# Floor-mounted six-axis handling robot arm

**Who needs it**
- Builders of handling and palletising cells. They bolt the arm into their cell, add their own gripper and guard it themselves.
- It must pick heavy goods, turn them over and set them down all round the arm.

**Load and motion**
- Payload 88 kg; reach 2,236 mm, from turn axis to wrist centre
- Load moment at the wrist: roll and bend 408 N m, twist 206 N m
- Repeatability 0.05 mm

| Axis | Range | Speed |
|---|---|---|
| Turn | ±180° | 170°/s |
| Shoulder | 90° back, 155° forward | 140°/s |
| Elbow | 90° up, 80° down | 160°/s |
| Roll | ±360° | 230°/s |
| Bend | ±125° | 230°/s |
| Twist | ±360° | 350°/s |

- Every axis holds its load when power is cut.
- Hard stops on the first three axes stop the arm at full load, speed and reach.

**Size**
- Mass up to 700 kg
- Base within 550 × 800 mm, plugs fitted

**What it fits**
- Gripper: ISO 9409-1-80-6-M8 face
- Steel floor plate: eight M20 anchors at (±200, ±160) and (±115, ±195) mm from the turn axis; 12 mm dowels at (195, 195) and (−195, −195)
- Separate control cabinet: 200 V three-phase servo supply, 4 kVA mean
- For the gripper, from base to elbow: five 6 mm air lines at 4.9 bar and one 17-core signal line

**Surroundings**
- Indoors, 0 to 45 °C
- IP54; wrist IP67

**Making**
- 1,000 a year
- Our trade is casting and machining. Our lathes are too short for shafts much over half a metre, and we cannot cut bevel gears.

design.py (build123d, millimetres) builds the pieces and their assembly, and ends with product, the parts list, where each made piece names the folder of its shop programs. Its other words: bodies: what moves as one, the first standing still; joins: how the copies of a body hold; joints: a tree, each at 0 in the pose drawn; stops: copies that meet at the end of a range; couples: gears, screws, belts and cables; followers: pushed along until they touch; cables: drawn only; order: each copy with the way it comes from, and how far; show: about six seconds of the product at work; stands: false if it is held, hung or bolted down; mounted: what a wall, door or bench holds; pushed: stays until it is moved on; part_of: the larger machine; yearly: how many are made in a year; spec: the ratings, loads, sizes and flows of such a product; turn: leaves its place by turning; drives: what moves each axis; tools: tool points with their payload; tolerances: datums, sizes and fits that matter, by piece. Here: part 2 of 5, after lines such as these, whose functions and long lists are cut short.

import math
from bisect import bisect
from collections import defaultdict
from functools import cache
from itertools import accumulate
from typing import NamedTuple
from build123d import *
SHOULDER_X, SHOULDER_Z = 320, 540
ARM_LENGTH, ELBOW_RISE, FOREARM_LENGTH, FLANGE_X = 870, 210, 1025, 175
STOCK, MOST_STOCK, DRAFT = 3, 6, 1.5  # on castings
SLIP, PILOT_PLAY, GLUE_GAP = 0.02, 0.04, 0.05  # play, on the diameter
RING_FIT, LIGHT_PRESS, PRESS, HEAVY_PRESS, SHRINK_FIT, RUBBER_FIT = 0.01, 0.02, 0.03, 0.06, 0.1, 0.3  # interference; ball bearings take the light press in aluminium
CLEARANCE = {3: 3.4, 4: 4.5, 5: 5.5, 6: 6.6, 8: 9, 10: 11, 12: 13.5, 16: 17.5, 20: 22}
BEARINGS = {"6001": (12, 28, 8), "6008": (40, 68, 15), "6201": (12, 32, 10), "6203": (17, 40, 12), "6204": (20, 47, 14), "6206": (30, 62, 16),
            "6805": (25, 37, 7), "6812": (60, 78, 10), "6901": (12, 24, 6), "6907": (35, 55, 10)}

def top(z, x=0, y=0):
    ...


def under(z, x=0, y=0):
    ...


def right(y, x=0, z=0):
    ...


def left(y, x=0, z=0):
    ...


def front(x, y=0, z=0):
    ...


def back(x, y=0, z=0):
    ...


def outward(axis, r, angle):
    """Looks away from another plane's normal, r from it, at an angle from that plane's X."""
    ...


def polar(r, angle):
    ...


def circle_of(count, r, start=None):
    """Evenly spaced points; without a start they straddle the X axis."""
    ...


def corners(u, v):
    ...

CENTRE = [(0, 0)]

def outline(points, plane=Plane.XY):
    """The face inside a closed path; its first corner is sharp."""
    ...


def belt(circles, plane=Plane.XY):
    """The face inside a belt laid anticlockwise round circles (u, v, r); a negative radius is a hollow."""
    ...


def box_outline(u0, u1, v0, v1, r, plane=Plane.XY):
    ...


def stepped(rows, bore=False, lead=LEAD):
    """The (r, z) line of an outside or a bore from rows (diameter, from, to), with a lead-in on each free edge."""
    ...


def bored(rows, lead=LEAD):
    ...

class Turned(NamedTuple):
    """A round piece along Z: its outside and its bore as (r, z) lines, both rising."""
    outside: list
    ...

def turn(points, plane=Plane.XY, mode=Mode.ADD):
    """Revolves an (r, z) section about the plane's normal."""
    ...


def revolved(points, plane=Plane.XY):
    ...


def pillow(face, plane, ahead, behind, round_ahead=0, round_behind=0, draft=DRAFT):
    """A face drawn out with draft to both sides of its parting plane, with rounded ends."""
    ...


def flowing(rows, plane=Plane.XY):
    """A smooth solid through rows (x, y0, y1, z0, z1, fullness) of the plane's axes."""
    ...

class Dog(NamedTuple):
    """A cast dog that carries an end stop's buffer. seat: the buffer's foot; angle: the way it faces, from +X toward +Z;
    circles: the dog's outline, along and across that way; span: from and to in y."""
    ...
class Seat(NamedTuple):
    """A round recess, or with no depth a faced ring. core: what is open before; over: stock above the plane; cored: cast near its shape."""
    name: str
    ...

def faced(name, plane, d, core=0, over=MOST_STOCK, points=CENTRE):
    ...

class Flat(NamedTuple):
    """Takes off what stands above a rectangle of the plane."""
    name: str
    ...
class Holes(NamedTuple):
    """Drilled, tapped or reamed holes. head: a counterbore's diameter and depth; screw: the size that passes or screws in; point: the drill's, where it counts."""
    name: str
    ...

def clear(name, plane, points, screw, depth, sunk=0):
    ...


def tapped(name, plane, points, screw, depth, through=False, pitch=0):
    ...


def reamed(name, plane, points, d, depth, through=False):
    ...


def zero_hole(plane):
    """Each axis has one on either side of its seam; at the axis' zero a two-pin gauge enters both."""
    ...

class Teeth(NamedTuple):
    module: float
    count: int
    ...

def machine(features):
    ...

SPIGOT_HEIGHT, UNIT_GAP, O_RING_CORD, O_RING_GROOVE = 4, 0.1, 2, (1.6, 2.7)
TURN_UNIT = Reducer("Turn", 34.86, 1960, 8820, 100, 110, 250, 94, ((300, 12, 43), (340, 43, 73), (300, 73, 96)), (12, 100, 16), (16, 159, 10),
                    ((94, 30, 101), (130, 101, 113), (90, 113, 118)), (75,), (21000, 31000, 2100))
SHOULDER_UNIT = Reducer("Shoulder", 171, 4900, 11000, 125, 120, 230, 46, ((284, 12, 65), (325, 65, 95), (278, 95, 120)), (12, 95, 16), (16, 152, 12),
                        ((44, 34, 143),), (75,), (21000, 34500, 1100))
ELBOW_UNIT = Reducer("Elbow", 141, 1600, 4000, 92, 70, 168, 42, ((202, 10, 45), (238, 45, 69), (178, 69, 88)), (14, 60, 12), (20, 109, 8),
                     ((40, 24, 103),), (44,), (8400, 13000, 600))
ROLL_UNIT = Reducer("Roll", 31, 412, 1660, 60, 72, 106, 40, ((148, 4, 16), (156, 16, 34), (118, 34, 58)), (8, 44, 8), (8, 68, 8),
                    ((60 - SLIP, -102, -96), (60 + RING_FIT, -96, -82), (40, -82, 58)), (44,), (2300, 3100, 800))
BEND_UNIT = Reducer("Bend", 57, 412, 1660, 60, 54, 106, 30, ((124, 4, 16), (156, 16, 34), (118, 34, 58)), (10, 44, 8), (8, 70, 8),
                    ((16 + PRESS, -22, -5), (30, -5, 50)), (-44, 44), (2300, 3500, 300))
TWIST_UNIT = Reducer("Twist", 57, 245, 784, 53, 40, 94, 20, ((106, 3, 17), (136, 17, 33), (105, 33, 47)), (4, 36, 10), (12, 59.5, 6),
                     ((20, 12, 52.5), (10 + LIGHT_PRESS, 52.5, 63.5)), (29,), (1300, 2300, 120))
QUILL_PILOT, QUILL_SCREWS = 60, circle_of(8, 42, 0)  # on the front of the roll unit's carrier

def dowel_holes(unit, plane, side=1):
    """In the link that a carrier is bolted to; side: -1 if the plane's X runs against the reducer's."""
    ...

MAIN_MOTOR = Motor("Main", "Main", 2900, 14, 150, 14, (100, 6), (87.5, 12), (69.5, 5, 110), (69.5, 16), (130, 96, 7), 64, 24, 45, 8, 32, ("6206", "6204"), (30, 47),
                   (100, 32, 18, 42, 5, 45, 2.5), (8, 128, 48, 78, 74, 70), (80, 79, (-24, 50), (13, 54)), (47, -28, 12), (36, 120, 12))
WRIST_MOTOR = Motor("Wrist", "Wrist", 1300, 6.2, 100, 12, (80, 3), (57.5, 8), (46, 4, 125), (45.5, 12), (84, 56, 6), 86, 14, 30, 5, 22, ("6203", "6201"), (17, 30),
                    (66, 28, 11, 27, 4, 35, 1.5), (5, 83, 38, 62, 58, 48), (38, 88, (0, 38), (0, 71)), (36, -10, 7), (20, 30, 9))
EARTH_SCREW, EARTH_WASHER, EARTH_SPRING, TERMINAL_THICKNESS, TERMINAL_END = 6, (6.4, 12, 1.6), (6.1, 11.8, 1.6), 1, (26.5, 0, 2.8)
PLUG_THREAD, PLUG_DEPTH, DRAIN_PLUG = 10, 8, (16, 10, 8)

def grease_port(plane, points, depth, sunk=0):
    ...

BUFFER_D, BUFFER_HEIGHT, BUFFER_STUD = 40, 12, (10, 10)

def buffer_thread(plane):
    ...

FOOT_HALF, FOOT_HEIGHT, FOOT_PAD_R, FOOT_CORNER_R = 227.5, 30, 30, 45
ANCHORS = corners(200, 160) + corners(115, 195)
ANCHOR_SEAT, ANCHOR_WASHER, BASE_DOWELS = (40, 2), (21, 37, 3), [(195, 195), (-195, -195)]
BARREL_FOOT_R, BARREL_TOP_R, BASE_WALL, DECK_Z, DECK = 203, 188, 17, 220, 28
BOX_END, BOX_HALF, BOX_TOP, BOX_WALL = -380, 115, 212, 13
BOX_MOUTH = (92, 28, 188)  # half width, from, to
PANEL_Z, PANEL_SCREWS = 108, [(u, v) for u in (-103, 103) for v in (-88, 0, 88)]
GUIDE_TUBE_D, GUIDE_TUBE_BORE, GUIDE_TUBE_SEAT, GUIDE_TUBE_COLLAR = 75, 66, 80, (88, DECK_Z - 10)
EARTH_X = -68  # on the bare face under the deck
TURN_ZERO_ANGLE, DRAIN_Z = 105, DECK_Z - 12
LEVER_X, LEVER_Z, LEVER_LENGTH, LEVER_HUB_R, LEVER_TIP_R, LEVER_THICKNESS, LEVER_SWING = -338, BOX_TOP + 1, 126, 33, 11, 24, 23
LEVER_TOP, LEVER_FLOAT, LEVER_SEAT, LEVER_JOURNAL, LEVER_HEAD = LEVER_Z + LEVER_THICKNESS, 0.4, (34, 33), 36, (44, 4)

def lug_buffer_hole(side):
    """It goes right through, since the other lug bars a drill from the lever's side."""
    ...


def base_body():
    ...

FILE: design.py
@cache
def base_cores():
    inner, ceiling = BARREL_FOOT_R - BASE_WALL, DECK_Z - DECK - STOCK
    half, low, high = BOX_MOUTH
    with BuildPart() as room:
        turn([(0, -45), (inner - 4, -45), (inner, -STOCK), (BARREL_TOP_R - BASE_WALL, ceiling + 8, 14), (128, ceiling + 8, 3), (120, ceiling, 3),
              (GUIDE_TUBE_SEAT / 2 - STOCK, ceiling, 4), (GUIDE_TUBE_SEAT / 2 - STOCK, DECK_Z + STOCK), (GUIDE_TUBE_SEAT / 2 - STOCK - 2, DECK_Z + 30), (0, DECK_Z + 30)])
        add(pillow(box_outline(BOX_END + 8, -120, BOX_WALL - BOX_HALF - 2, BOX_HALF - BOX_WALL + 2, 10), top(BOX_WALL), ceiling - BOX_WALL - 9, 0, 8, draft=1.1))
        extrude(box_outline(-half, half, low, high, 12, back(BOX_END + 23)), 43, (-1, 0, 0))
    return [room.part]


BASE_FEATURES = {
    "sole": Flat("sole", under(0, (BOX_END + FOOT_HALF) / 2), FOOT_HALF - BOX_END + 40, 2 * FOOT_HALF + 40, STOCK),
    "screw seat": faced("seat of the carrier screws", under(DECK_Z - DECK), 232, GUIDE_TUBE_SEAT - 2 * STOCK, STOCK),
    "deck": faced("deck", top(DECK_Z), 2 * BARREL_TOP_R + 8, GUIDE_TUBE_SEAT - 2 * STOCK, STOCK),
    "pilot": Seat("reducer's pilot", top(DECK_Z), TURN_UNIT.spigot, DECK_Z - GUIDE_TUBE_COLLAR[1], GUIDE_TUBE_SEAT - 2 * STOCK),
    "tube": Seat("guide tube's seat", top(GUIDE_TUBE_COLLAR[1]), GUIDE_TUBE_SEAT, DECK - 5, GUIDE_TUBE_SEAT - 2 * STOCK),
    "carrier": clear("carrier screws", top(DECK_Z), TURN_UNIT.carrier_ring, 16, DECK),
    "earth": tapped("earth thread", under(DECK_Z - DECK, EARTH_X), CENTRE, EARTH_SCREW, 14),
    "carrier dowel": dowel_holes(TURN_UNIT, top(DECK_Z)),
    "drain": Holes("way from under the reducer", left(BARREL_TOP_R + 2, 0, DRAIN_Z), CENTRE, DRAIN_PLUG[0] - 1.5, BARREL_TOP_R + 2 - TURN_UNIT.spigot / 2 + 4, through=False, point=0.3),
    "drain plug": tapped("grease outlet", left(BARREL_TOP_R + 2, 0, DRAIN_Z), CENTRE, DRAIN_PLUG[0], 16, pitch=1.5),
    "zero": zero_hole(outward(top(DRAIN_Z), BARREL_TOP_R + 2, TURN_ZERO_ANGLE)),
    "lever face": faced("stop lever's seat", top(LEVER_Z, LEVER_X), 2 * LEVER_HUB_R, over=STOCK),
    "lever pin": Seat("lever pin's seat", top(LEVER_Z, LEVER_X), LEVER_SEAT[0], LEVER_SEAT[1] + 2),
    **{f"buffer {side}": lug_buffer_hole(side) for side in (1, -1)},
    "anchors": Holes("anchor holes", top(FOOT_HEIGHT), ANCHORS, CLEARANCE[20], FOOT_HEIGHT, head=ANCHOR_SEAT, screw=20),
    "dowels": reamed("dowel holes", top(FOOT_HEIGHT), BASE_DOWELS, 12, FOOT_HEIGHT, through=True),
    "panel face": Flat("panel's face", back(BOX_END, 0, PANEL_Z), 2 * BOX_HALF + 30, BOX_TOP + 30),
    "panel": tapped("panel threads", back(BOX_END, 0, PANEL_Z), PANEL_SCREWS, 6, 12),
}


def make_base():
    with BuildPart() as base:
        add(base_body())
        add(base_cores(), mode=Mode.SUBTRACT)
        machine(BASE_FEATURES.values())
    return base.part


LEVER_BORE = Seat("pivot's bore", top(LEVER_THICKNESS), LEVER_JOURNAL + 0.2, LEVER_THICKNESS)
LEVER_PIN_NECK = LEVER_THICKNESS + LEVER_FLOAT
LEVER_PIN = Turned(stepped([(LEVER_SEAT[0] + PRESS, -LEVER_SEAT[1], 0), (LEVER_JOURNAL, 0, LEVER_PIN_NECK), (LEVER_HEAD[0], LEVER_PIN_NECK, LEVER_PIN_NECK + LEVER_HEAD[1])]))
LEVER_PIN_THREAD = tapped("puller thread", top(LEVER_PIN_NECK + LEVER_HEAD[1]), CENTRE, 12, 14)


def stop_lever_outline(plane=Plane.XY):
    return belt([(0, 0, LEVER_HUB_R), (LEVER_LENGTH, 0, LEVER_TIP_R)], plane)


def make_stop_lever():
    with BuildPart() as lever:
        extrude(stop_lever_outline(), LEVER_THICKNESS)
        LEVER_BORE.cut()
    return lever.part


def make_lever_pin():
    return turned(LEVER_PIN, [LEVER_PIN_THREAD])


# ================================================================ Turning head
TURRET_R, SKIRT_Z, SKIRT_BORE, TURRET_EAVE, TURRET_TOP, BOSS_R, BOSS_Z = 196, DECK_Z + 4, 346, 308, 366, 58, 388
TURN_FLANGE_Z = DECK_Z + TURN_UNIT.flange[2]
CENTRE_GEAR = Teeth(2.5, 78, DECK_Z + TURN_UNIT.input[1][2], DECK_Z + TURN_UNIT.input[1][2] + 20)
PEDESTAL_Z, PEDESTAL_HALF, PEDESTAL_WAIST, PEDESTAL_FLANGE = 470, 77, 64, 32
TURN_PINION = Teeth(2.5, 22, CENTRE_GEAR.z0 - 2 - PEDESTAL_Z, CENTRE_GEAR.z1 + 2 - PEDESTAL_Z)
PEDESTAL_X, PINION_BEARING_Z = -CENTRE_GEAR.radius - TURN_PINION.radius, 385
TUBE_SEAL = (GUIDE_TUBE_D, 90, 8)
SHOULDER_FACE_Y = -160  # the carriers of shoulder and elbow both bear here
SHOULDER_FLANGE_Y, SHOULDER_MOTOR_Y = SHOULDER_FACE_Y + SHOULDER_UNIT.flange[2], -10
DRUM_R, DRUM_FROM, DRUM_TO, DRUM_RIM_R, RECESS_R = 201, -96, 80, 180, 166
TOWER = [(232, 20, 174, -84, 100, 4), (275, 32, 285, -90, 116, 4.5), (325, 46, 385, -91, 112, 5), (385, 62, 452, -91, 100, 6), (455, 82, 488, -91, 88, 6),
         (535, 108, 484, -88, 75, 6), (610, 160, 440, -80, 60, 5)]  # height, then from and to in x and in y, and fullness
TOWER_ROOM = [(110, 405, 18), (238, 312, 18), (298, 340, 12), (SHOULDER_X, SHOULDER_Z, -182), (130, 452, 12)]
TOWER_WINDOW = (186, 374, 30)
SHELF_CENTRE, SHELF_R, SHELF_Z = (-10, -72), 160, (248, 292)
TAB_X, TAB_Y, TAB_SCREWS = (-113, 97), -233, [(0, 262), (0, 280)]
HOLDING_LUG_Y, DRUM_PAD = 208, (335, 390, 752)  # the lugs hold the casting on the mill
BUFFER_AT, BUFFER_Z = (70, -138), 353  # the shoulder's rear stop
SHOULDER_DOG = Dog((256, -131, 267), 22.5, [(-9, -16, 9), (-9, 16, 9), (-118, 70, 9), (-132, 46, 9)], (0, -154))  # its forward stop
TURN_DOG = [(204, 250, LEVER_Z + 2, 262, 16), (186, 252, LEVER_TOP + 3, 272, 28)]  # its tooth and its root: from and to in x and z, half width
EYE_SCREW, EYE_BOSSES, EYE_Z = 16, [(-63, -152), (-63, 152)], 352  # with the drum's pad, three threads for lifting eyes
BOSS_FACE_R, BOSS_FALL, GLAND_SCREWS = 47, 2.5, [polar(51.5, a) for a in (60, 120, 240, 300)]


@cache
def head_body():
    low, high = SHELF_Z
    with BuildPart() as head:
        turn([(0, SKIRT_Z - 6), (SKIRT_BORE / 2 - 6, SKIRT_Z - 6), (TURRET_R - 4, SKIRT_Z - 2), (TURRET_R, SKIRT_Z + 30, 60), (TURRET_R, TURRET_EAVE, 22), (122, TURRET_TOP, 30),
              (BOSS_R, TURRET_TOP + 12, 3), (BOSS_R, BOSS_Z - BOSS_FALL, 1), (0, BOSS_Z + BOSS_FALL * BOSS_FACE_R / (BOSS_R - BOSS_FACE_R))])
        turn([(0, low - 14), (SHELF_R, low + 6, 8), (SHELF_R, high - 8, 8), (0, high + 12)], top(0, *SHELF_CENTRE))
        for x in TAB_X:
            add(pillow(box_outline(x - 20, x + 20, low - 2, high + 3, 8), right(-120), -TAB_Y - 120 + STOCK, 0, 3))
            add(pillow(box_outline(x - 20, x + 20, low - 2, high + 3, 8), right(120), 0, HOLDING_LUG_Y - 120, 0, 3))
        add(pillow(box_outline(PEDESTAL_X - PEDESTAL_WAIST, PEDESTAL_X + PEDESTAL_WAIST, TURRET_EAVE - 25, PEDESTAL_Z - 5, 18), right(0), PEDESTAL_WAIST, PEDESTAL_WAIST, 15, 15))
        add(pillow(box_outline(PEDESTAL_X - PEDESTAL_HALF, PEDESTAL_X + PEDESTAL_HALF, PEDESTAL_Z - PEDESTAL_FLANGE, PEDESTAL_Z + 5, 9), right(0), PEDESTAL_HALF, PEDESTAL_HALF, 6, 6))
        add(flowing(TOWER, Plane((0, 0, 0), (0, 0, 1), (0, 1, 0))))
        turn([(0, DRUM_FROM), (DRUM_R - 3, DRUM_FROM, 10), (DRUM_R, 0), (DRUM_R - 1.5, 38, 70), (DRUM_RIM_R, DRUM_TO, 6), (0, DRUM_TO)], left(0, SHOULDER_X, SHOULDER_Z))
        add(pillow(box_outline(*DRUM_PAD[:2], DRUM_PAD[2] - 45, DRUM_PAD[2], 8), right(0), 35, 30, 5, 5))
        add(pillow(box_outline(BUFFER_AT[0] - 27, BUFFER_AT[0] + 27, TURRET_EAVE - 10, BUFFER_Z + 5, 6), right(-100), -BUFFER_AT[1] - 100 + 25, 0, 4))
        for x, y in EYE_BOSSES:
            add(pillow(box_outline(x - 24, x + 24, TURRET_EAVE - 10, EYE_Z + 5, 8), right(math.copysign(100, y)), *[abs(y) - 100 + 23, 0][::1 if y < 0 else -1], 4, 4))
        add(SHOULDER_DOG.body())
        add([pillow(box_outline(*box, 5), right(0), half, half, 3, 3) for *box, half in TURN_DOG])
    return head.part


@cache
def head_cores():
    skirt, pilot, gear = SKIRT_BORE / 2 - STOCK, TURN_UNIT.pilot[0] / 2 - STOCK, CENTRE_GEAR.tip / 2 + 5
    unit_top, throat, motor = DECK_Z + TURN_UNIT.length + 5, TURN_PINION.tip / 2 + 2.5, MAIN_MOTOR.pilot[0] / 2 - STOCK
    with BuildPart() as gear_room:
        turn([(0, SKIRT_Z - 75), (skirt - 3, SKIRT_Z - 40), (skirt, SKIRT_Z - 10), (skirt, TURN_FLANGE_Z - STOCK, 3), (pilot, TURN_FLANGE_Z - STOCK, 3), (pilot, unit_top - 6, 5),
              (gear, unit_top + 6, 6), (gear, CENTRE_GEAR.z1 + 4, 3), (40, CENTRE_GEAR.z1 + 8, 3), (40, BOSS_Z + 30), (0, BOSS_Z + 45)])
        turn([(0, unit_top - 14), (throat, unit_top - 4, 3), (throat, PINION_BEARING_Z + 16, 3), (motor, PINION_BEARING_Z + 24, 6),
              (motor, PEDESTAL_Z + 30), (0, PEDESTAL_Z + 50)], top(0, PEDESTAL_X))
    flange, pilot = SHOULDER_UNIT.flange[0] / 2 + 1.5 - STOCK, SHOULDER_UNIT.pilot[0] / 2 - STOCK
    floor = SHOULDER_FACE_Y + SHOULDER_UNIT.length + 3
    with BuildPart() as drum_room:
        turn([(0, DRUM_FROM - 30), (flange - 3, DRUM_FROM - 30), (flange, DRUM_FROM), (flange - 0.5, SHOULDER_FLANGE_Y - STOCK, 3), (pilot, SHOULDER_FLANGE_Y - STOCK, 3), (pilot - 0.5, floor, 4),
              (motor, floor, 3), (motor, SHOULDER_MOTOR_Y + STOCK, 3), (RECESS_R, SHOULDER_MOTOR_Y + STOCK, 1), (RECESS_R + 2, DRUM_TO + 25), (RECESS_R - 2, DRUM_TO + 60), (0, DRUM_TO + 60)],
             left(0, SHOULDER_X, SHOULDER_Z))
    x, z, r = TOWER_WINDOW
    with BuildPart() as tower_room:
        add(pillow(belt(TOWER_ROOM), right(0), 72, 78, 9, 9))
        turn([(0, 60), (r + 2, 60), (r, 150), (0, 150)], left(0, x, z))
    return [gear_room.part, drum_room.part, tower_room.part]


SHOULDER_SEAT, SHOULDER_FLOOR = right(SHOULDER_FLANGE_Y, SHOULDER_X, SHOULDER_Z), left(SHOULDER_MOTOR_Y, SHOULDER_X, SHOULDER_Z)
HEAD_FEATURES = {
    "rim": faced("skirt's rim", under(SKIRT_Z), 2 * TURRET_R + 4, SKIRT_BORE - 2 * STOCK, MOST_STOCK + 1),
    "skirt": Seat("skirt and flange seat", under(SKIRT_Z), SKIRT_BORE, TURN_FLANGE_Z - SKIRT_Z, TURN_UNIT.pilot[0] - 2 * STOCK, cored=True),
    "turn pilot": Seat("turn reducer's pilot", under(TURN_FLANGE_Z), TURN_UNIT.pilot[0], 25, TURN_UNIT.pilot[0] - 20),
    "turn case": tapped("turn case threads", under(TURN_FLANGE_Z), TURN_UNIT.case_ring, 10, 18),
    "pedestal": Flat("pedestal's top", top(PEDESTAL_Z, PEDESTAL_X), 2 * PEDESTAL_HALF + 20, 2 * PEDESTAL_HALF + 20),
    "motor pilot": Seat("turn motor's pilot", top(PEDESTAL_Z, PEDESTAL_X), MAIN_MOTOR.pilot[0], MAIN_MOTOR.pilot[1] + 2, MAIN_MOTOR.pilot[0] - 2 * STOCK),
    "pinion face": faced("mouth of the pinion bearing's seat", top(PINION_BEARING_Z + 15, PEDESTAL_X), 76, 62),
    "pinion bearing": Seat("pinion bearing's seat", top(PINION_BEARING_Z + 15, PEDESTAL_X), BEARINGS["6008"][1] + SLIP, 16, 62, lead=1),
    "turn motor": tapped("turn motor threads", top(PEDESTAL_Z, PEDESTAL_X), MAIN_MOTOR.bolt_ring, 12, 20),
    "boss": faced("boss's face", top(BOSS_Z), 2 * BOSS_FACE_R, 80, STOCK),
    "tube seal": Seat("tube seal's seat", top(BOSS_Z), TUBE_SEAL[1], TUBE_SEAL[2] + 2, 80, lead=1),
    "gland seats": Holes("gland spacers' seats", top(BOSS_Z + 2), GLAND_SCREWS, 10, BOSS_FALL + 2, through=False),
    "gland": tapped("gland threads", top(BOSS_Z - BOSS_FALL), GLAND_SCREWS, 5, 14),
    "buffer seat": faced("buffer's seat", top(BUFFER_Z, *BUFFER_AT), BUFFER_D + 4, over=16),
    "rear buffer": buffer_thread(top(BUFFER_Z, *BUFFER_AT)),
    "front buffer": buffer_thread(SHOULDER_DOG.plane),
    "eye seats": faced("lifting eyes' seats", top(EYE_Z), 38, over=8, points=EYE_BOSSES),
    "eyes": tapped("lifting threads", top(EYE_Z), EYE_BOSSES, EYE_SCREW, 28),
    "top eye": tapped("lifting thread", top(DRUM_PAD[2], sum(DRUM_PAD[:2]) / 2), CENTRE, EYE_SCREW, 28),
    "turn zero": zero_hole(outward(top(SKIRT_Z + 14), TURRET_R, TURN_ZERO_ANGLE)),
    "shoulder zero": zero_hole(front(SHOULDER_X + DRUM_R - 1, DRUM_FROM + 16, SHOULDER_Z)),
    "flange seat": Seat("shoulder flange seat", SHOULDER_SEAT.offset(SHOULDER_FLANGE_Y - DRUM_FROM), SHOULDER_UNIT.flange[0] + 3, SHOULDER_FLANGE_Y - DRUM_FROM,
                        SHOULDER_UNIT.pilot[0] - 2 * STOCK, over=1, cored=True, lead=0),
    "shoulder pilot": Seat("shoulder reducer's pilot", SHOULDER_SEAT, SHOULDER_UNIT.pilot[0], 27, SHOULDER_UNIT.pilot[0] - 12),
    "tab faces": faced("tab faces", right(TAB_Y, 0, sum(SHELF_Z) / 2), 66, over=STOCK + 1, points=[(x, 0) for x in TAB_X]),
    "tabs": tapped("tab threads", right(TAB_Y), [(x + u, v) for x in TAB_X for u, v in TAB_SCREWS], 6, 14),
    "floor": faced("motor recess floor", SHOULDER_FLOOR, 266, MAIN_MOTOR.pilot[0] - 2 * STOCK, STOCK + 1),
    "shoulder motor pilot": Seat("shoulder motor's pilot", SHOULDER_FLOOR, MAIN_MOTOR.pilot[0], 23, MAIN_MOTOR.pilot[0] - 14),
    "spot faces": Holes("case screws' seats", SHOULDER_FLOOR.offset(STOCK), SHOULDER_UNIT.case_ring, 20, STOCK, through=False),
    "shoulder case": clear("shoulder case screws", SHOULDER_FLOOR, SHOULDER_UNIT.case_ring, 12, SHOULDER_MOTOR_Y - SHOULDER_FLANGE_Y),
    "shoulder motor": tapped("shoulder motor threads", SHOULDER_FLOOR, MAIN_MOTOR.bolt_ring, 12, 23, through=True),
    "shoulder grease": grease_port(SHOULDER_FLOOR, [(0, 115), (0, -115)], 23),
    "turn vent": grease_port(left(PEDESTAL_WAIST, PEDESTAL_X, 422), CENTRE, 20),
    "turn grease": grease_port(back(PEDESTAL_X - PEDESTAL_WAIST, 0, CENTRE_GEAR.z0 + 7), CENTRE, 33),  # it leaves through the reducer, by the base's drain
    "holding": Holes("holding holes", top(SHELF_Z[1] + 3), [(x, y) for x in TAB_X for y in (TAB_Y + 22, HOLDING_LUG_Y - 16)], 6.6, SHELF_Z[1] - SHELF_Z[0] + 5),
}


def make_turning_head():
    with BuildPart() as head:
        add(head_body())
        add(head_cores(), mode=Mode.SUBTRACT)
        machine(HEAD_FEATURES.values())
    return head.part


# ================================================================ Lower arm
ARM_OUTER_Y, ARM_INNER_Y, ARM_PARTING_Y, ARM_WALL, HUB_WEB_Y = -205, -100, -125, 12, -186
LOW_HUB_R, TOP_HUB_R, LOW_POCKET_R, TOP_POCKET_R = 173, 116, 128, 72
ARM_FRONT_X, ARM_REAR_X = 84, -157
ARM_OUTLINE = [(0, 0, LOW_HUB_R), (ARM_FRONT_X + 300, 400, -300), (ARM_FRONT_X + 300, 700, -300), (0, ARM_LENGTH, TOP_HUB_R), (ARM_REAR_X + 180, 670, 180), (ARM_REAR_X - 500, 380, -500)]
ARM_ROOM = [(0, 0, -162), (104, 166, 14), (ARM_FRONT_X + 300, 400, -300 - ARM_WALL), (ARM_FRONT_X - ARM_WALL - 16, 728, 16), (0, ARM_LENGTH, -134),
            (-110, 756, 14), (ARM_REAR_X + 180, 660, 180 - ARM_WALL), (ARM_REAR_X - 500, 380, -500 - ARM_WALL), (-138, 122, 14)]
CORE_WINDOWS, CORE_WINDOW_D = [(-36, 300), (-36, 620)], 80
ARM_LUGS = [(70, 152, 205, 250, -148), (-172, -120, 222, 282, -190), (50, 100, 704, 772, -182), (-172, -120, 655, 765, -188)]  # from and to in x and z, outer y
CLAMP_X, CLAMP_Z, CLAMP_BOSS_Y, CLAMP_BOSS_D, STRAP_SCREW_X = -12, (232, 680), -215, 24, 63
CLAMP_SCREWS = [(CLAMP_X + side * STRAP_SCREW_X, z) for z in CLAMP_Z for side in (-1, 1)]
LOW_PLATE_SCREWS, TOP_PLATE_SCREWS = circle_of(3, 68, -90), [(0, 28), (0, -28)]
ELBOW_RELIEF_Y = SHOULDER_FACE_Y + ELBOW_UNIT.flange[1] - 3
STOP_POST_R, STOP_POST_ANGLE, STOP_POST, STOP_POST_SCREW = 150, -104, (20.5, 36, 50), 20  # on the inner face, for the elbow's upward stop
STOP_POST_AT = (polar(STOP_POST_R, STOP_POST_ANGLE)[0], ARM_LENGTH + polar(STOP_POST_R, STOP_POST_ANGLE)[1])
ELBOW_ZERO_ANGLE = 162


@cache
def arm_body():
    parting = right(ARM_PARTING_Y)
    with BuildPart() as arm:
        add(pillow(belt(ARM_OUTLINE), parting, ARM_PARTING_Y - ARM_OUTER_Y, ARM_INNER_Y - ARM_PARTING_Y, 28, 12))
        for *box, outer in ARM_LUGS:
            add(pillow(box_outline(*box, 12), parting, ARM_PARTING_Y - outer, 12, 8, 8, draft=2))
        for x, z in CLAMP_SCREWS:
            turn([(0, -34), (CLAMP_BOSS_D / 2 + 2, -34), (CLAMP_BOSS_D / 2, STOCK), (0, STOCK)], left(CLAMP_BOSS_Y, x, z).reverse())
    return arm.part


@cache
def arm_cores():
    with BuildPart() as room:
        add(pillow(belt(ARM_ROOM), right(ARM_PARTING_Y), ARM_PARTING_Y - ARM_OUTER_Y - ARM_WALL, ARM_INNER_Y - ARM_PARTING_Y - ARM_WALL, 12, 5))
        for x, z in CORE_WINDOWS:
            turn([(0, -20), (CORE_WINDOW_D / 2 - STOCK, -20), (CORE_WINDOW_D / 2 - STOCK, 0), (CORE_WINDOW_D / 2 - STOCK - 2, 30), (0, 30)], left(ARM_INNER_Y, x, z))
        turn([(0, -50), (24, -50, 8), (27, 0), (0, 0)], left(ARM_INNER_Y, *STOP_POST_AT), Mode.SUBTRACT)  # the stop post's boss
    hubs = []
    for z, unit, pocket in ((0, SHOULDER_UNIT, LOW_POCKET_R), (ARM_LENGTH, ELBOW_UNIT, TOP_POCKET_R)):
        r = unit.case[0][0] / 2 + 3 - STOCK
        hubs += [revolved(((0, SHOULDER_FACE_Y + STOCK), (r - 1, SHOULDER_FACE_Y + STOCK, 3), (r, ARM_INNER_Y), (r - 2, ARM_INNER_Y + 25), (0, ARM_INNER_Y + 25)), left(0, 0, z)),
                 revolved(((0, ARM_OUTER_Y - 25), (pocket - 2, ARM_OUTER_Y - 25), (pocket, ARM_OUTER_Y), (pocket - 0.5, HUB_WEB_Y - STOCK, 1), (0, HUB_WEB_Y - STOCK)), left(0, 0, z))]
    return [room.part, *hubs]


def hub_features(name, z, unit, pocket, plate_screws, mouth):
    face, web = left(SHOULDER_FACE_Y, 0, z), right(HUB_WEB_Y, 0, z)
    return {f"{name} seat": Seat(f"{name} carrier's seat", left(mouth, 0, z), unit.case[0][0] + 6, mouth - SHOULDER_FACE_Y, over=1, cored=True, lead=0),
            f"{name} pilot": Seat(f"{name} carrier's pilot", face, unit.spigot, SPIGOT_HEIGHT + 1),
            f"{name} carrier": clear(f"{name} carrier screws", face, unit.carrier_ring, unit.carrier_screws[2], SHOULDER_FACE_Y - HUB_WEB_Y),
            f"{name} dowel": dowel_holes(unit, face),
            f"{name} web": faced(f"{name} screws' seat", web, 2 * pocket - 4, over=STOCK + 1),
            f"{name} plate": tapped(f"{name} plate threads", web, plate_screws, 6, 12),
            f"{name} grease": grease_port(web, CENTRE, SHOULDER_FACE_Y - HUB_WEB_Y - SPIGOT_HEIGHT)}


ARM_FEATURES = {
    **hub_features("shoulder", 0, SHOULDER_UNIT, LOW_POCKET_R, LOW_PLATE_SCREWS, ARM_INNER_Y),
    "relief": faced("relief for the elbow reducer's flange", left(ELBOW_RELIEF_Y, 0, ARM_LENGTH), ELBOW_UNIT.flange[0] + 9, ELBOW_UNIT.case[0][0] - 2, ARM_INNER_Y - ELBOW_RELIEF_Y + 1),
    **hub_features("elbow", ARM_LENGTH, ELBOW_UNIT, TOP_POCKET_R, TOP_PLATE_SCREWS, ELBOW_RELIEF_Y),
    "windows": Seat("core plug seats", left(ARM_INNER_Y), CORE_WINDOW_D, 9, CORE_WINDOW_D - 2 * STOCK, points=[(-x, z) for x, z in CORE_WINDOWS]),
    "bosses": faced("clamp bosses", right(CLAMP_BOSS_Y), CLAMP_BOSS_D + 6, over=STOCK, points=CLAMP_SCREWS),
    "clamps": tapped("clamp threads", right(CLAMP_BOSS_Y), CLAMP_SCREWS, 6, 13),
    "post": tapped("stop post's thread", left(ARM_INNER_Y, *STOP_POST_AT), CENTRE, STOP_POST_SCREW, 33),
    "shoulder zero": zero_hole(front(LOW_HUB_R + 0.5, ARM_PARTING_Y - 8)),
    "elbow zero": zero_hole(outward(right(SHOULDER_FACE_Y - 6, 0, ARM_LENGTH), TOP_HUB_R, ELBOW_ZERO_ANGLE)),
    "eye": tapped("lifting thread", back(ARM_LUGS[3][0], ARM_PARTING_Y - 25, sum(ARM_LUGS[3][2:4]) / 2), CENTRE, 12, 20),
    "gate": Flat("rear stop's face", back(ARM_LUGS[1][0] + 1.5, ARM_PARTING_Y - 25, sum(ARM_LUGS[1][2:4]) / 2), 110, 80, 9),
    "holding": tapped("holding threads", right(ARM_OUTER_Y), [(CLAMP_X, z + side * 16) for _, z in CORE_WINDOWS for side in (-1, 1)], 8, ARM_WALL, through=True),  # plugged, behind the conduits
}


def make_lower_arm():
    with BuildPart() as arm:
        add(arm_body())
        add(arm_cores(), mode=Mode.SUBTRACT)
        machine(ARM_FEATURES.values())
    return arm.part


# ================================================================ Elbow housing and motor plate
WRIST_MOTOR_X, CASE_X, CASE_FLOOR_X, NECK_X, NECK_R = 112, 128, 182, 280, 72
WRIST_GEAR_MODULE, WRIST_GEAR_DISTANCE, LOBE_R, LOBE_ROOM_R = 1.5, 82.5, 67, 42
LOBE_ANGLES = {"twist": -18, "roll": 90, "bend": 198}
LOBES = [polar(WRIST_GEAR_DISTANCE, a) for a in LOBE_ANGLES.values()]
CASE_ROWS = [(120, 1, LOBE_R), (138, 1, LOBE_R), (156, 1, LOBE_R - 1), (174, 0.99, 61), (191, 0.88, 52), (205, 0.52, 58), (220, 0.17, 67), (236, 0.02, 68)]  # x, lobes' spread, radius
CASE_ROOM_ROWS = [(100, 1, LOBE_ROOM_R + 1), (160, 1, LOBE_ROOM_R - 1), (CASE_FLOOR_X, 1, 29)]
ELBOW_DRUM_R, ELBOW_FROM_Y, ELBOW_TO_Y, ELBOW_MOTOR_Y, ELBOW_RECESS_R = 118, SHOULDER_FACE_Y + ELBOW_UNIT.flange[2], 6, -50, 106
ELBOW_WEB = [(0, -ELBOW_RISE, ELBOW_DRUM_R - 1), (180, -112, 30), (190, -52, 24), (152, -52, 18), (118, -83, -16)]
ELBOW_POCKET = [(134, -178, 9), (176, -121, 10), (98, -118, 8)]
SIDE_PAD, SIDE_PAD_Y, SIDE_PAD_SCREWS = (131, 178, -50, 62), -147, [(x, z) for x in (142, 166) for z in (-32, 44)]
TOP_PAD, TOP_PAD_Z, TOP_PAD_SCREWS = (131, 178, 32), 153, [(162, -16), (162, 16)]
PLATE_SCREWS = [(0, 137), (0, -80)] + [(side * u, v) for side in (-1, 1) for u, v in ((83, 61), (133, -25), (79, -78))]
PLATE_DOWELS = [(62, 90), (-20, -80)]
ROLL_BEARING_X = 184
CASE_FACE = (-89, 178)  # from and to in z; below it the drum bars the cutter, so the rim is cast back from the motor plate
# Downward a buffer meets the lower arm's front lug, and upward another meets its post
RAISED_POST = polar(STOP_POST_R, STOP_POST_ANGLE - 92.5)
UP_ANGLE = STOP_POST_ANGLE - 92.5 + 90
UP_OFFSET = polar(STOP_POST[1] / 2 + BUFFER_HEIGHT, UP_ANGLE)
ELBOW_DOGS = {"down": Dog((152, -126, -117), 262.5, [(-8, -16, 8), (-8, 18, 8), (-64, 10, 8), (-64, -14, 8)], (0, SIDE_PAD_Y + 0.5)),
              "up": Dog((RAISED_POST[0] - UP_OFFSET[0], -65, RAISED_POST[1] - UP_OFFSET[1] - ELBOW_RISE), UP_ANGLE, [(-8, -16, 8), (-8, 40, 8), (-44, 56, 8), (-24, -16, 8)], (0, ELBOW_FROM_Y + 3))}


def lobed(x, spread, r):
    keel = (0, LOBES[0][1] - 2)  # gives the underside its draft
    return belt([(u * spread, v * spread, r) for u, v in [*LOBES, keel]], front(x))


def ridge(x, half):
    """What lies behind a shallow roof at x: it gives a face across X its draft along Y."""
    with BuildPart() as waste:
        extrude(outline([(x, 0), (x + half / 45, half), (x - 50, half), (x - 50, -half), (x + half / 45, -half)], top(-100)), 265, (0, 0, 1))
    return waste.part


@cache
def elbow_body():
    with BuildPart() as elbow:
        loft([lobed(*row) for row in CASE_ROWS])
        add(ridge(CASE_X - MOST_STOCK, 160), mode=Mode.SUBTRACT)
        add(pillow(box_outline(100, CASE_X + 1, -130, CASE_FACE[0] + 1, 2), right(0), 160, 160, draft=-1.2), mode=Mode.SUBTRACT)
        turn([(0, 196), (NECK_R + 10, 196), (NECK_R, 238, 100), (NECK_R, NECK_X + 2), (30, NECK_X + 5.5), (0, NECK_X + 5.5)], front(0))
        add(pillow(belt(ELBOW_WEB), right(0), -ELBOW_FROM_Y - 5, ELBOW_TO_Y - 1, 12, 3))
        turn([(0, ELBOW_FROM_Y - STOCK), (ELBOW_DRUM_R - 1.5, ELBOW_FROM_Y - STOCK), (ELBOW_DRUM_R + 1, 0), (ELBOW_DRUM_R + 0.5, ELBOW_TO_Y, 3), (0, ELBOW_TO_Y)], left(0, 0, -ELBOW_RISE))
        add(pillow(box_outline(*SIDE_PAD, 8), right(-50), -SIDE_PAD_Y - 50 + STOCK, 0, 3, draft=1.2))
        add(pillow(box_outline(*TOP_PAD[:2], 110, TOP_PAD_Z + STOCK, 6), right(0), TOP_PAD[2], TOP_PAD[2], 4, 4))
        add([dog.body() for dog in ELBOW_DOGS.values()])
    return elbow.part


@cache
def elbow_cores():
    wheel, bore = ROLL_WHEEL.tip / 2 + 3.5, ROLL_UNIT.spigot / 2 - STOCK
    with BuildPart() as gear_room:
        loft([lobed(*row) for row in CASE_ROOM_ROWS], ruled=True)
        add(ridge(CASE_ROOM_ROWS[0][0] + 1, 160), mode=Mode.SUBTRACT)
        turn([(0, 140), (wheel, 140), (wheel, CASE_FLOOR_X + 1, 3), (36, CASE_FLOOR_X + 2, 2), (36, 200, 3), (52, 210, 8), (52, 244, 8), (bore, 254, 3), (bore, NECK_X + 30), (0, NECK_X + 42)], front(0))
    pilot, motor, floor = ELBOW_UNIT.pilot[0] / 2 - STOCK, MAIN_MOTOR.pilot[0] / 2 - STOCK, SHOULDER_FACE_Y + ELBOW_UNIT.length + 3
    drum = revolved(((0, ELBOW_FROM_Y - 30), (pilot - 2, ELBOW_FROM_Y - 30), (pilot, ELBOW_FROM_Y - STOCK), (pilot - 0.5, floor, 2), (motor, floor, 2), (motor, ELBOW_MOTOR_Y + STOCK, 2),
                     (ELBOW_RECESS_R - 0.5, ELBOW_MOTOR_Y + STOCK, 0.5), (ELBOW_RECESS_R + 1, ELBOW_TO_Y), (ELBOW_RECESS_R - 2, ELBOW_TO_Y + 35), (0, ELBOW_TO_Y + 35)), left(0, 0, -ELBOW_RISE))
    return [gear_room.part, drum, pillow(belt(ELBOW_POCKET), right(0), 80, 55, 4, 0)]


ELBOW_SEAT, ELBOW_FLOOR = right(ELBOW_FROM_Y, 0, -ELBOW_RISE), left(ELBOW_MOTOR_Y, 0, -ELBOW_RISE)

ELBOW_FEATURES = {
    "flange face": faced("elbow flange's face", ELBOW_SEAT, 2 * ELBOW_DRUM_R + 2, ELBOW_UNIT.pilot[0] - 2 * STOCK, STOCK),
    "pilot": Seat("elbow reducer's pilot", ELBOW_SEAT, ELBOW_UNIT.pilot[0], 21, ELBOW_UNIT.pilot[0] - 10),
    "case": tapped("elbow case threads", ELBOW_SEAT, ELBOW_UNIT.case_ring, 8, 19),
    "side pad": Flat("bracket's pad", right(SIDE_PAD_Y, sum(SIDE_PAD[:2]) / 2, sum(SIDE_PAD[2:]) / 2), SIDE_PAD[1] - SIDE_PAD[0] + 20, SIDE_PAD[3] - SIDE_PAD[2] + 20, STOCK),
    "bracket": tapped("bracket threads", right(SIDE_PAD_Y), SIDE_PAD_SCREWS, 6, 14),
    "floor": faced("motor recess floor", ELBOW_FLOOR, 2 * ELBOW_RECESS_R - 3, MAIN_MOTOR.pilot[0] - 2 * STOCK, STOCK + 1),
    "motor pilot": Seat("elbow motor's pilot", ELBOW_FLOOR, MAIN_MOTOR.pilot[0], 16, MAIN_MOTOR.pilot[0] - 12),
    "motor": tapped("elbow motor threads", ELBOW_FLOOR, MAIN_MOTOR.bolt_ring, 12, 23),
    "grease": grease_port(back(-ELBOW_DRUM_R - 0.5, ELBOW_MOTOR_Y - 11, -ELBOW_RISE), CENTRE, ELBOW_DRUM_R - MAIN_MOTOR.pilot[0] / 2 + STOCK),
    **{f"{name} buffer": buffer_thread(dog.plane) for name, dog in ELBOW_DOGS.items()},
    "elbow zero": zero_hole(outward(right(ELBOW_FROM_Y + 11, 0, -ELBOW_RISE), ELBOW_DRUM_R, ELBOW_ZERO_ANGLE)),
    "roll zero": zero_hole(top(NECK_R + 0.5, NECK_X - 12)),
    "roll grease": grease_port(left(NECK_R + 1.5, NECK_X - 42), CENTRE, 22.5),  # the roll reducer's inlet, into the room behind it
    "plate face": Flat("motor plate's face", back(CASE_X, 0, sum(CASE_FACE) / 2), 310, CASE_FACE[1] - CASE_FACE[0], MOST_STOCK, 25),
    "roll face": faced("mouth of the roll bearing's seat", back(ROLL_BEARING_X), 86, 70, STOCK),
    "roll bearing": Seat("roll bearing's seat", back(ROLL_BEARING_X), BEARINGS["6812"][1] - RING_FIT, BEARINGS["6812"][2], 70),
    "plate": tapped("plate threads", back(CASE_X), PLATE_SCREWS, 6, 13),
    "dowels": reamed("plate dowels", back(CASE_X), PLATE_DOWELS, 6 - PRESS, 9),
    "neck face": faced("neck's face", front(NECK_X), 2 * NECK_R + 4, ROLL_UNIT.spigot - 2 * STOCK, MOST_STOCK + 2),
    "neck pilot": Seat("roll reducer's pilot", front(NECK_X), ROLL_UNIT.spigot, SPIGOT_HEIGHT + 1, ROLL_UNIT.spigot - 2 * STOCK),
    "roll carrier": tapped("roll carrier threads", front(NECK_X), ROLL_UNIT.carrier_ring, 8, 21),
    "roll dowel": dowel_holes(ROLL_UNIT, front(NECK_X)),
    "top pad": Flat("outlet bracket's pad", top(TOP_PAD_Z, sum(TOP_PAD[:2]) / 2), TOP_PAD[1] - TOP_PAD[0] + 20, 2 * TOP_PAD[2] + 20, STOCK + 1),
    "outlet": tapped("outlet bracket threads", top(TOP_PAD_Z), TOP_PAD_SCREWS, 6, 14),
}


def make_elbow_housing():
    with BuildPart() as elbow:
        add(elbow_body())
        add(elbow_cores(), mode=Mode.SUBTRACT)
        machine(ELBOW_FEATURES.values())
    return elbow.part


PLATE_THICKNESS = CASE_X - WRIST_MOTOR_X
TWIST_BEARING_X = CASE_X - BEARINGS["6901"][2]
MOTOR_PLATE_FEATURES = {
    "pilots": Seat("motor pilots", back(WRIST_MOTOR_X), WRIST_MOTOR.pilot[0], PLATE_THICKNESS, points=[(-u, v) for u, v in LOBES]),
    "motors": tapped("motor threads", back(WRIST_MOTOR_X), [(du - u, dv + v) for u, v in LOBES for du, dv in WRIST_MOTOR.bolt_ring], 8, PLATE_THICKNESS, through=True),
    "screws": clear("plate screws", back(WRIST_MOTOR_X), PLATE_SCREWS, 6, PLATE_THICKNESS, sunk=7),
    "dowels": reamed("dowel holes", back(WRIST_MOTOR_X), PLATE_DOWELS, 6 + SLIP, PLATE_THICKNESS, through=True),
    "grease": grease_port(back(WRIST_MOTOR_X), [(-62, 46), (0, -52)], PLATE_THICKNESS),
    "bearing": Seat("twist spindle's bearing seat", front(CASE_X), BEARINGS["6901"][1] + SLIP, 12.5),  # the bearing floats, ahead of the spindle's end screw
}


def make_motor_plate():
    with BuildPart() as plate:
        extrude(lobed(WRIST_MOTOR_X, 1, LOBE_R), PLATE_THICKNESS, (1, 0, 0))
        machine(MOTOR_PLATE_FEATURES.values())
    return plate.part


# ================================================================ Forearm
FOREARM_X, FOREARM_FLANGE_R, SCALLOP_X, CONE_END_X, TUBE_R, TUBE_WALL = NECK_X + ROLL_UNIT.flange[2], 78, 352, 505, 48, 10
TIP_HALF_HEIGHT, TIP_HALF_WIDTH, TIP_NOSE_R, TIP_FROM, TIP_BLEND = 34, 38, 47, FOREARM_LENGTH - 92, 45
TIP_DISC_R, TIP_DISC_Y, TIP_DISC_THICKNESS = 53, -44, 20
FOREARM_PADS, PAD_SIZE, PAD_Z = (570, 785), (50, 34), 60
SCALLOP_WIDTH, SCALLOP_FLOOR = 24, 55.5
SHAFT_BEARING_AT, SHAFT_SEAT_AT, TIP_CAP_AT, TIP_CAP, SLEEVE_D, SLEEVE_SEAT_Y = 54, 31, 36, (56, 7), 38, 36  # from the wrist's centre
BEARING_SHIM, TIP_SEAL, SLEEVE_SCREWS = (50.5, 54.9, 1), (32, 50, 7), corners(10, 21)
# A quill on the roll reducer's fixed carrier reaches into the cone, where a roller bearing takes near half of the forearm's tilting moment off the reducer's own
QUILL_X, QUILL_FLANGE, QUILL_D, QUILL_BORE, QUILL_ROOM_R = NECK_X + ROLL_UNIT.length, (99, 14), 70, 44, 51.5
ROLLER_BEARING, ROLLER_TRACK, ROLLER_PLAY, ROLLER_X = (65, 100, 18), 74.5, 0.02, 396  # NJ1013
# Its outer ring turns under the load, and takes the heavy press to stay tight when warm. It is shut in between the seal plate and the inner ring's rib, which stands back from the rollers
ROLLER_RIB, ROLLER_FLOAT = (77.5, 5), 0.5
QUILL_SHOULDER_X = ROLLER_X - ROLLER_FLOAT
SEAL_PLATE_X, SEAL_PLATE_RIM, SPINDLE_SEAL = ROLLER_X + ROLLER_BEARING[2], 5, (30, 42, 7)  # keep the roll's grease out of the tube
SEAL_PLATE_RECESS, SEAL_PLATE_BOSS, SEAL_PLATE_THICKNESS = (84, 2), 88, 12
# Two cone-point screws, above and below, bear on a ring's cone and wedge the shaft bearings' outer rings against their shim
CLAMP_RING_D, CLAMP_RING_BORE, CLAMP_RING_THICKNESS, CLAMP_RING_CONE = BEARINGS["6907"][1] - 0.1, 47, 4.5, 3
CLAMP_RING_X = FOREARM_LENGTH - SHAFT_BEARING_AT + BEARING_SHIM[2] + 2 * BEARINGS["6907"][2]
CONE_SCREW, CONE_SCREW_BOSS = (6, 12, 3, 1.5), (7, TIP_HALF_HEIGHT + 3)  # size, length, key, flat of its point; the boss's radius and top
CONE_SCREW_X = CLAMP_RING_X + CLAMP_RING_THICKNESS + 0.5
CONE_SCREW_TIP = CLAMP_RING_D / 2 - CLAMP_RING_CONE + CONE_SCREW[3] / 2 - 0.5  # from the axis, where the two cones meet


@cache
def forearm_body():
    # The tip housing is cast in one with the tube
    end, blend = FOREARM_LENGTH + 60, TIP_FROM - TIP_BLEND
    with BuildPart() as arm:
        turn([(0, FOREARM_X - 5.5), (50, FOREARM_X - 5.5), (FOREARM_FLANGE_R, FOREARM_X - 2.5), (FOREARM_FLANGE_R, SCALLOP_X - 8, 60), (TUBE_R, CONE_END_X, 300), (TUBE_R, end), (0, end)], front(0))
        for side in (1, -1):  # the flats that let the wrist fold back
            extrude(outline([(blend, side * (TUBE_R + 1)), (TIP_FROM, side * TIP_HALF_HEIGHT, 40), (end, side * TIP_HALF_HEIGHT), (end, side * 60), (blend, side * 60)], right(60)), 120, (0, -1, 0), mode=Mode.SUBTRACT)
        cheeks = [(blend, TUBE_R + 2), (TIP_FROM - 6, TIP_HALF_WIDTH, 40), (end + 20, TIP_HALF_WIDTH)]
        plan = outline([(280, -90), (blend - 20, -90), *[(p[0], -p[1], *p[2:]) for p in cheeks], *cheeks[::-1], (blend - 20, 90), (280, 90)])
        add(pillow(plan, Plane.XY, 85, 85), mode=Mode.INTERSECT)
        with BuildSketch(right(60, FOREARM_LENGTH)):
            Rectangle(80, 100, align=(Align.MIN, Align.CENTER))
            Circle(TIP_NOSE_R, mode=Mode.SUBTRACT)
        extrude(amount=120, mode=Mode.SUBTRACT)
        disc = revolved(((0, 20), (TIP_DISC_R, 20), (TIP_DISC_R, 60), (0, 60)), right(0, FOREARM_LENGTH))
        add(disc & pillow(box_outline(FOREARM_LENGTH - 70, FOREARM_LENGTH + 70, TIP_DISC_Y - STOCK - 1, TIP_DISC_Y + TIP_DISC_THICKNESS + 0.7, 4), Plane.XY, 70, 70, draft=1.2))
        for plane in (top(CONE_SCREW_BOSS[1], CONE_SCREW_X), under(-CONE_SCREW_BOSS[1], CONE_SCREW_X)):
            turn([(0, -5), (CONE_SCREW_BOSS[0] + 2, -5), (CONE_SCREW_BOSS[0], 0), (0, 0)], plane)
        for x in FOREARM_PADS:
            add(pillow(box_outline(x - PAD_SIZE[0] / 2 - 6, x + PAD_SIZE[0] / 2 + 6, -PAD_SIZE[1] / 2 - 3, PAD_SIZE[1] / 2 + 3, 12), top(TUBE_R - 10), PAD_Z + 2 - TUBE_R + 10, 0, draft=16))
    return arm.part


@cache
def forearm_cores():
    pocket, floor, bore = ROLL_UNIT.pilot[0] / 2 - STOCK, QUILL_X - 1, TIP_SEAL[1] / 2 - 2
    return [revolved(((0, FOREARM_X - 65), (pocket, FOREARM_X - 45), (pocket, floor, 2), (QUILL_ROOM_R, floor, 2), (QUILL_ROOM_R, ROLLER_X - 14, 5), (47, ROLLER_X - 7, 5), (47, 440, 100), (TUBE_R - TUBE_WALL, CONE_END_X, 100),
                      (TUBE_R - TUBE_WALL, TIP_FROM - 58, 30), (bore, TIP_FROM - 5, 30), (bore, FOREARM_LENGTH + 95), (0, FOREARM_LENGTH + 105)), front(0))]


SCALLOP_OFFSET = ROLL_UNIT.case_ring[0][1]
TIP_SEAT = right(TIP_DISC_Y, FOREARM_LENGTH)
FOREARM_FEATURES = {
    "face": faced("flange's face", back(FOREARM_X), 2 * FOREARM_FLANGE_R + 4, ROLL_UNIT.pilot[0] - 2 * STOCK, MOST_STOCK + 1),
    "pilot": Seat("roll reducer's pilot", back(FOREARM_X), ROLL_UNIT.pilot[0], QUILL_X + 2 - FOREARM_X, 2 * QUILL_ROOM_R - 2, cored=True),
    "roller face": faced("mouth of the roller bearing's seat", back(ROLLER_X - 2), 2 * QUILL_ROOM_R - 0.6, 92, 12),
    "roller": Seat("seat of roller bearing and seal plate", back(ROLLER_X - 2), ROLLER_BEARING[1] - HEAVY_PRESS, 2 + ROLLER_BEARING[2] + SEAL_PLATE_RIM, 92),
    "roll grease": grease_port(left(FOREARM_FLANGE_R - 4, ROLLER_X - 24), CENTRE, FOREARM_FLANGE_R - 3 - QUILL_ROOM_R, sunk=4),  # the roll reducer's outlet
    **{f"scallops {k}": Flat("screw scallops", plane, 120, SCALLOP_WIDTH, 22, 5, [(0, SCALLOP_OFFSET), (0, -SCALLOP_OFFSET)])
       for k, plane in enumerate((top(SCALLOP_FLOOR, SCALLOP_X + 60), under(-SCALLOP_FLOOR, SCALLOP_X + 60), right(-SCALLOP_FLOOR, SCALLOP_X + 60), left(SCALLOP_FLOOR, SCALLOP_X + 60)))},
    "screws": clear("flange screws", back(FOREARM_X), ROLL_UNIT.case_ring, 8, SCALLOP_X - FOREARM_X),
    "disc": faced("disc's face", TIP_SEAT, 2 * TIP_DISC_R + 4, over=STOCK + 1),
    "bend pilot": Seat("bend reducer's pilot", TIP_SEAT, BEND_UNIT.spigot, -TIP_DISC_Y - 4),
    "bend carrier": tapped("bend carrier threads", TIP_SEAT, BEND_UNIT.carrier_ring, 8, TIP_DISC_THICKNESS + 4),
    "bend dowels": dowel_holes(BEND_UNIT, TIP_SEAT),
    "collar": faced("sleeve flange's seat", left(SLEEVE_SEAT_Y, FOREARM_LENGTH), 74, over=3),
    "sleeve": Seat("sleeve's seat", left(SLEEVE_SEAT_Y, FOREARM_LENGTH), SLEEVE_D, SLEEVE_SEAT_Y - 12),
    "sleeve screws": tapped("sleeve threads", left(SLEEVE_SEAT_Y, FOREARM_LENGTH), SLEEVE_SCREWS, 4, 11),
    "mouth": faced("mouth of the tip's bore", front(FOREARM_LENGTH + TIP_CAP_AT), TIP_CAP[0] + 6, 46, TIP_DISC_R - TIP_CAP_AT + 1),
    "way": Seat("cap's seat, and way for the bearings", front(FOREARM_LENGTH + TIP_CAP_AT), TIP_CAP[0], TIP_CAP_AT + SHAFT_SEAT_AT, 46),
    "bearings": Seat("shaft bearings' seat", front(FOREARM_LENGTH - SHAFT_SEAT_AT), BEARINGS["6907"][1] + RING_FIT, SHAFT_BEARING_AT - SHAFT_SEAT_AT, 46, lead=0.4),
    "seal": Seat("shaft seal's seat", front(FOREARM_LENGTH - SHAFT_BEARING_AT), TIP_SEAL[1], TIP_SEAL[2] + 0.5, 46),
    "upper clamp": tapped("clamp ring's thread", top(CONE_SCREW_BOSS[1], CONE_SCREW_X), CENTRE, CONE_SCREW[0], 14, through=True),
    "lower clamp": tapped("clamp ring's thread", under(-CONE_SCREW_BOSS[1], CONE_SCREW_X), CENTRE, CONE_SCREW[0], 14, through=True),
    "pads": faced("accessory pads", top(PAD_Z), 70, over=2, points=[(x, 0) for x in FOREARM_PADS]),
    "pad threads": tapped("accessory threads", top(PAD_Z), [(x + side * 13, 0) for x in FOREARM_PADS for side in (-1, 1)], 8, 14),
    "grease": grease_port(top(TIP_HALF_HEIGHT, FOREARM_LENGTH + 12, -14), CENTRE, 22),  # the bend's outlet, from the mitres' room
    "roll zero": zero_hole(top(FOREARM_FLANGE_R + 0.5, FOREARM_X + 12)),
    "bend zero": zero_hole(top(TIP_HALF_HEIGHT, FOREARM_LENGTH, 24)),
}


def make_forearm():
    with BuildPart() as arm:
        add(forearm_body())
        add(forearm_cores(), mode=Mode.SUBTRACT)
        machine(FOREARM_FEATURES.values())
    return arm.part


SEAL_PLATE = Turned(stepped([(ROLLER_BEARING[1], 0, SEAL_PLATE_RIM), (SEAL_PLATE_BOSS, SEAL_PLATE_RIM, SEAL_PLATE_THICKNESS)]),
                    bored([(SEAL_PLATE_RECESS[0], 0, SEAL_PLATE_RECESS[1]), (SPINDLE_SEAL[1], SEAL_PLATE_RECESS[1], SEAL_PLATE_RECESS[1] + SPINDLE_SEAL[2]),
                           (SPINDLE_SEAL[0] + 4, SEAL_PLATE_RECESS[1] + SPINDLE_SEAL[2], SEAL_PLATE_THICKNESS)]))
QUILL = Turned(stepped([(QUILL_PILOT - SLIP, QUILL_X - SPIGOT_HEIGHT, QUILL_X), (QUILL_FLANGE[0], QUILL_X, QUILL_X + QUILL_FLANGE[1]), (QUILL_D, QUILL_X + QUILL_FLANGE[1], QUILL_SHOULDER_X),
                        (ROLLER_BEARING[0] + LIGHT_PRESS, QUILL_SHOULDER_X, SEAL_PLATE_X)]), bored([(QUILL_BORE, QUILL_X - SPIGOT_HEIGHT, SEAL_PLATE_X)]))
QUILL_HOLES = clear("quill screws", top(QUILL_X + QUILL_FLANGE[1]), QUILL_SCREWS, 8, QUILL_FLANGE[1])
CLAMP_RING = Turned([(CLAMP_RING_D / 2, 0), (CLAMP_RING_D / 2, CLAMP_RING_THICKNESS - CLAMP_RING_CONE), (CLAMP_RING_D / 2 - CLAMP_RING_CONE, CLAMP_RING_THICKNESS)],
                    bored([(CLAMP_RING_BORE, 0, CLAMP_RING_THICKNESS)], 0.3))


def make_seal_plate():
    return turned(SEAL_PLATE)


def make_roll_quill():
    return turned(QUILL, [QUILL_HOLES])


def make_roller_inner_ring():
    (bore, _, wide), (rib_d, rib) = ROLLER_BEARING, ROLLER_RIB
    return turned(Turned(stepped([(rib_d, 0, rib), (ROLLER_TRACK, rib, wide)], lead=0.3), bored([(bore, 0, wide)], 0.3)))


def make_roller_outer_ring():
    """With its rollers, whose ends face the inner ring's rib."""
    (_, outside, wide), (rib_d, rib) = ROLLER_BEARING, ROLLER_RIB
    return turned(Turned(stepped([(outside, 0, wide)], lead=0.3), bored([(rib_d + 1, 0, rib), (ROLLER_TRACK + ROLLER_PLAY, rib, wide)], 0.3)))


def make_clamp_ring():
    return turned(CLAMP_RING)


# ================================================================ Wrist housing, its covers and the tool flange
RING_R, RING_INNER_Y, RING_FACE_Y = 96, TIP_DISC_Y - 2, TIP_DISC_Y - BEND_UNIT.flange[2]
CHEEK_R, CHEEK_INNER_Y, CHEEK_FACE_Y, SUPPORT_BEARING_Y = 41, 41, 64, 45
TOOL_FLANGE_THICKNESS = 20
TWIST_FACE_X = FLANGE_X - TOOL_FLANGE_THICKNESS
BARREL_X, BARREL_R = TWIST_FACE_X - TWIST_UNIT.flange[2], 68
SIDE_GEAR = Teeth(1.5, 26, CHEEK_FACE_Y + 1, CHEEK_FACE_Y + 15.5)
IDLER_X, PARALLEL_X, IDLER_PIN = 2 * SIDE_GEAR.radius, 4 * SIDE_GEAR.radius, (10, 40)
SLEEVE_FLANGE, PARALLEL_SEAT_Y = (54, 4), CHEEK_FACE_Y - 8.5
WRIST_FLANK = [(12, -76, -40, -92, 92, 5), (40, -77, -36, -87, 87, 5), (66, -76.5, -22, -79, 79, 4), (88, -74, 10, -70, 70, 3), (104, -69, 40, -63, 63, 2.4), (117, -62, 52, -58, 58, 2)]
THROAT = [(119, 81), (84, 54), (46, 0, 24)]  # the room in which the forearm swings
COVER_SCREWS = circle_of(8, 88)
SIDE_COVER_SCREWS = [(x, side * z) for x, z in ((-24.5, 24.5), (IDLER_X, 33), (PARALLEL_X + 24.5, 24.5)) for side in (-1, 1)]


@cache
def wrist_body():
    far, near, nose = THROAT
    throat = outline([(-120, 130), (far[0], 130), far, near, nose, (near[0], -near[1]), (far[0], -far[1]), (far[0], -130), (-120, -130)], right(70))
    with BuildPart() as slot:
        extrude(throat, 140, (0, -1, 0))
        for y0, y1 in ((-120, RING_INNER_Y), (CHEEK_INNER_Y, 120)):
            add(pillow(box_outline(-140, 140, y0, y1, 4), Plane.XY, 140, 140, draft=1.2), mode=Mode.SUBTRACT)
    with BuildPart() as wrist:
        turn([(0, -RING_INNER_Y - 4), (RING_R, -RING_INNER_Y - 4), (RING_R, 90), (0, 90)], right(0))
        add(flowing(WRIST_FLANK))
        turn([(0, 70), (36, 70), (BARREL_R - 4, 97, 20), (BARREL_R, 110, 20), (BARREL_R, BARREL_X + 8), (0, BARREL_X + 8)], front(0))
        extrude(belt([(0, 0, CHEEK_R), (PARALLEL_X, 0, CHEEK_R)], right(70)), 120, (0, -1, 0))
        add(slot.part, mode=Mode.SUBTRACT)
        add(pillow(box_outline(-110, BARREL_X + 4, RING_FACE_Y - 4.5, CHEEK_FACE_Y + 4, 2), Plane.XY, 110, 110, draft=1.2), mode=Mode.INTERSECT)
    return wrist.part


@cache
def wrist_cores():
    pocket, pilot, floor = BEND_UNIT.flange[0] / 2 + 1 - STOCK, BEND_UNIT.case[0][0] / 2 - STOCK, -TIP_DISC_Y + BEND_UNIT.flange[1] + STOCK
    return [revolved(((0, 28), (pilot, 42), (pilot, floor, 2), (pocket, floor, 2), (pocket, 105), (0, 125)), right(0)),
            revolved(((0, 72), (15, 76, 4), (15, BARREL_X - 18, 4), (45, BARREL_X - 18, 3), (45, BARREL_X + 35), (0, BARREL_X + 47)), front(0))]


BEND_SEAT, CHEEK = right(TIP_DISC_Y - BEND_UNIT.flange[1]), left(CHEEK_FACE_Y)
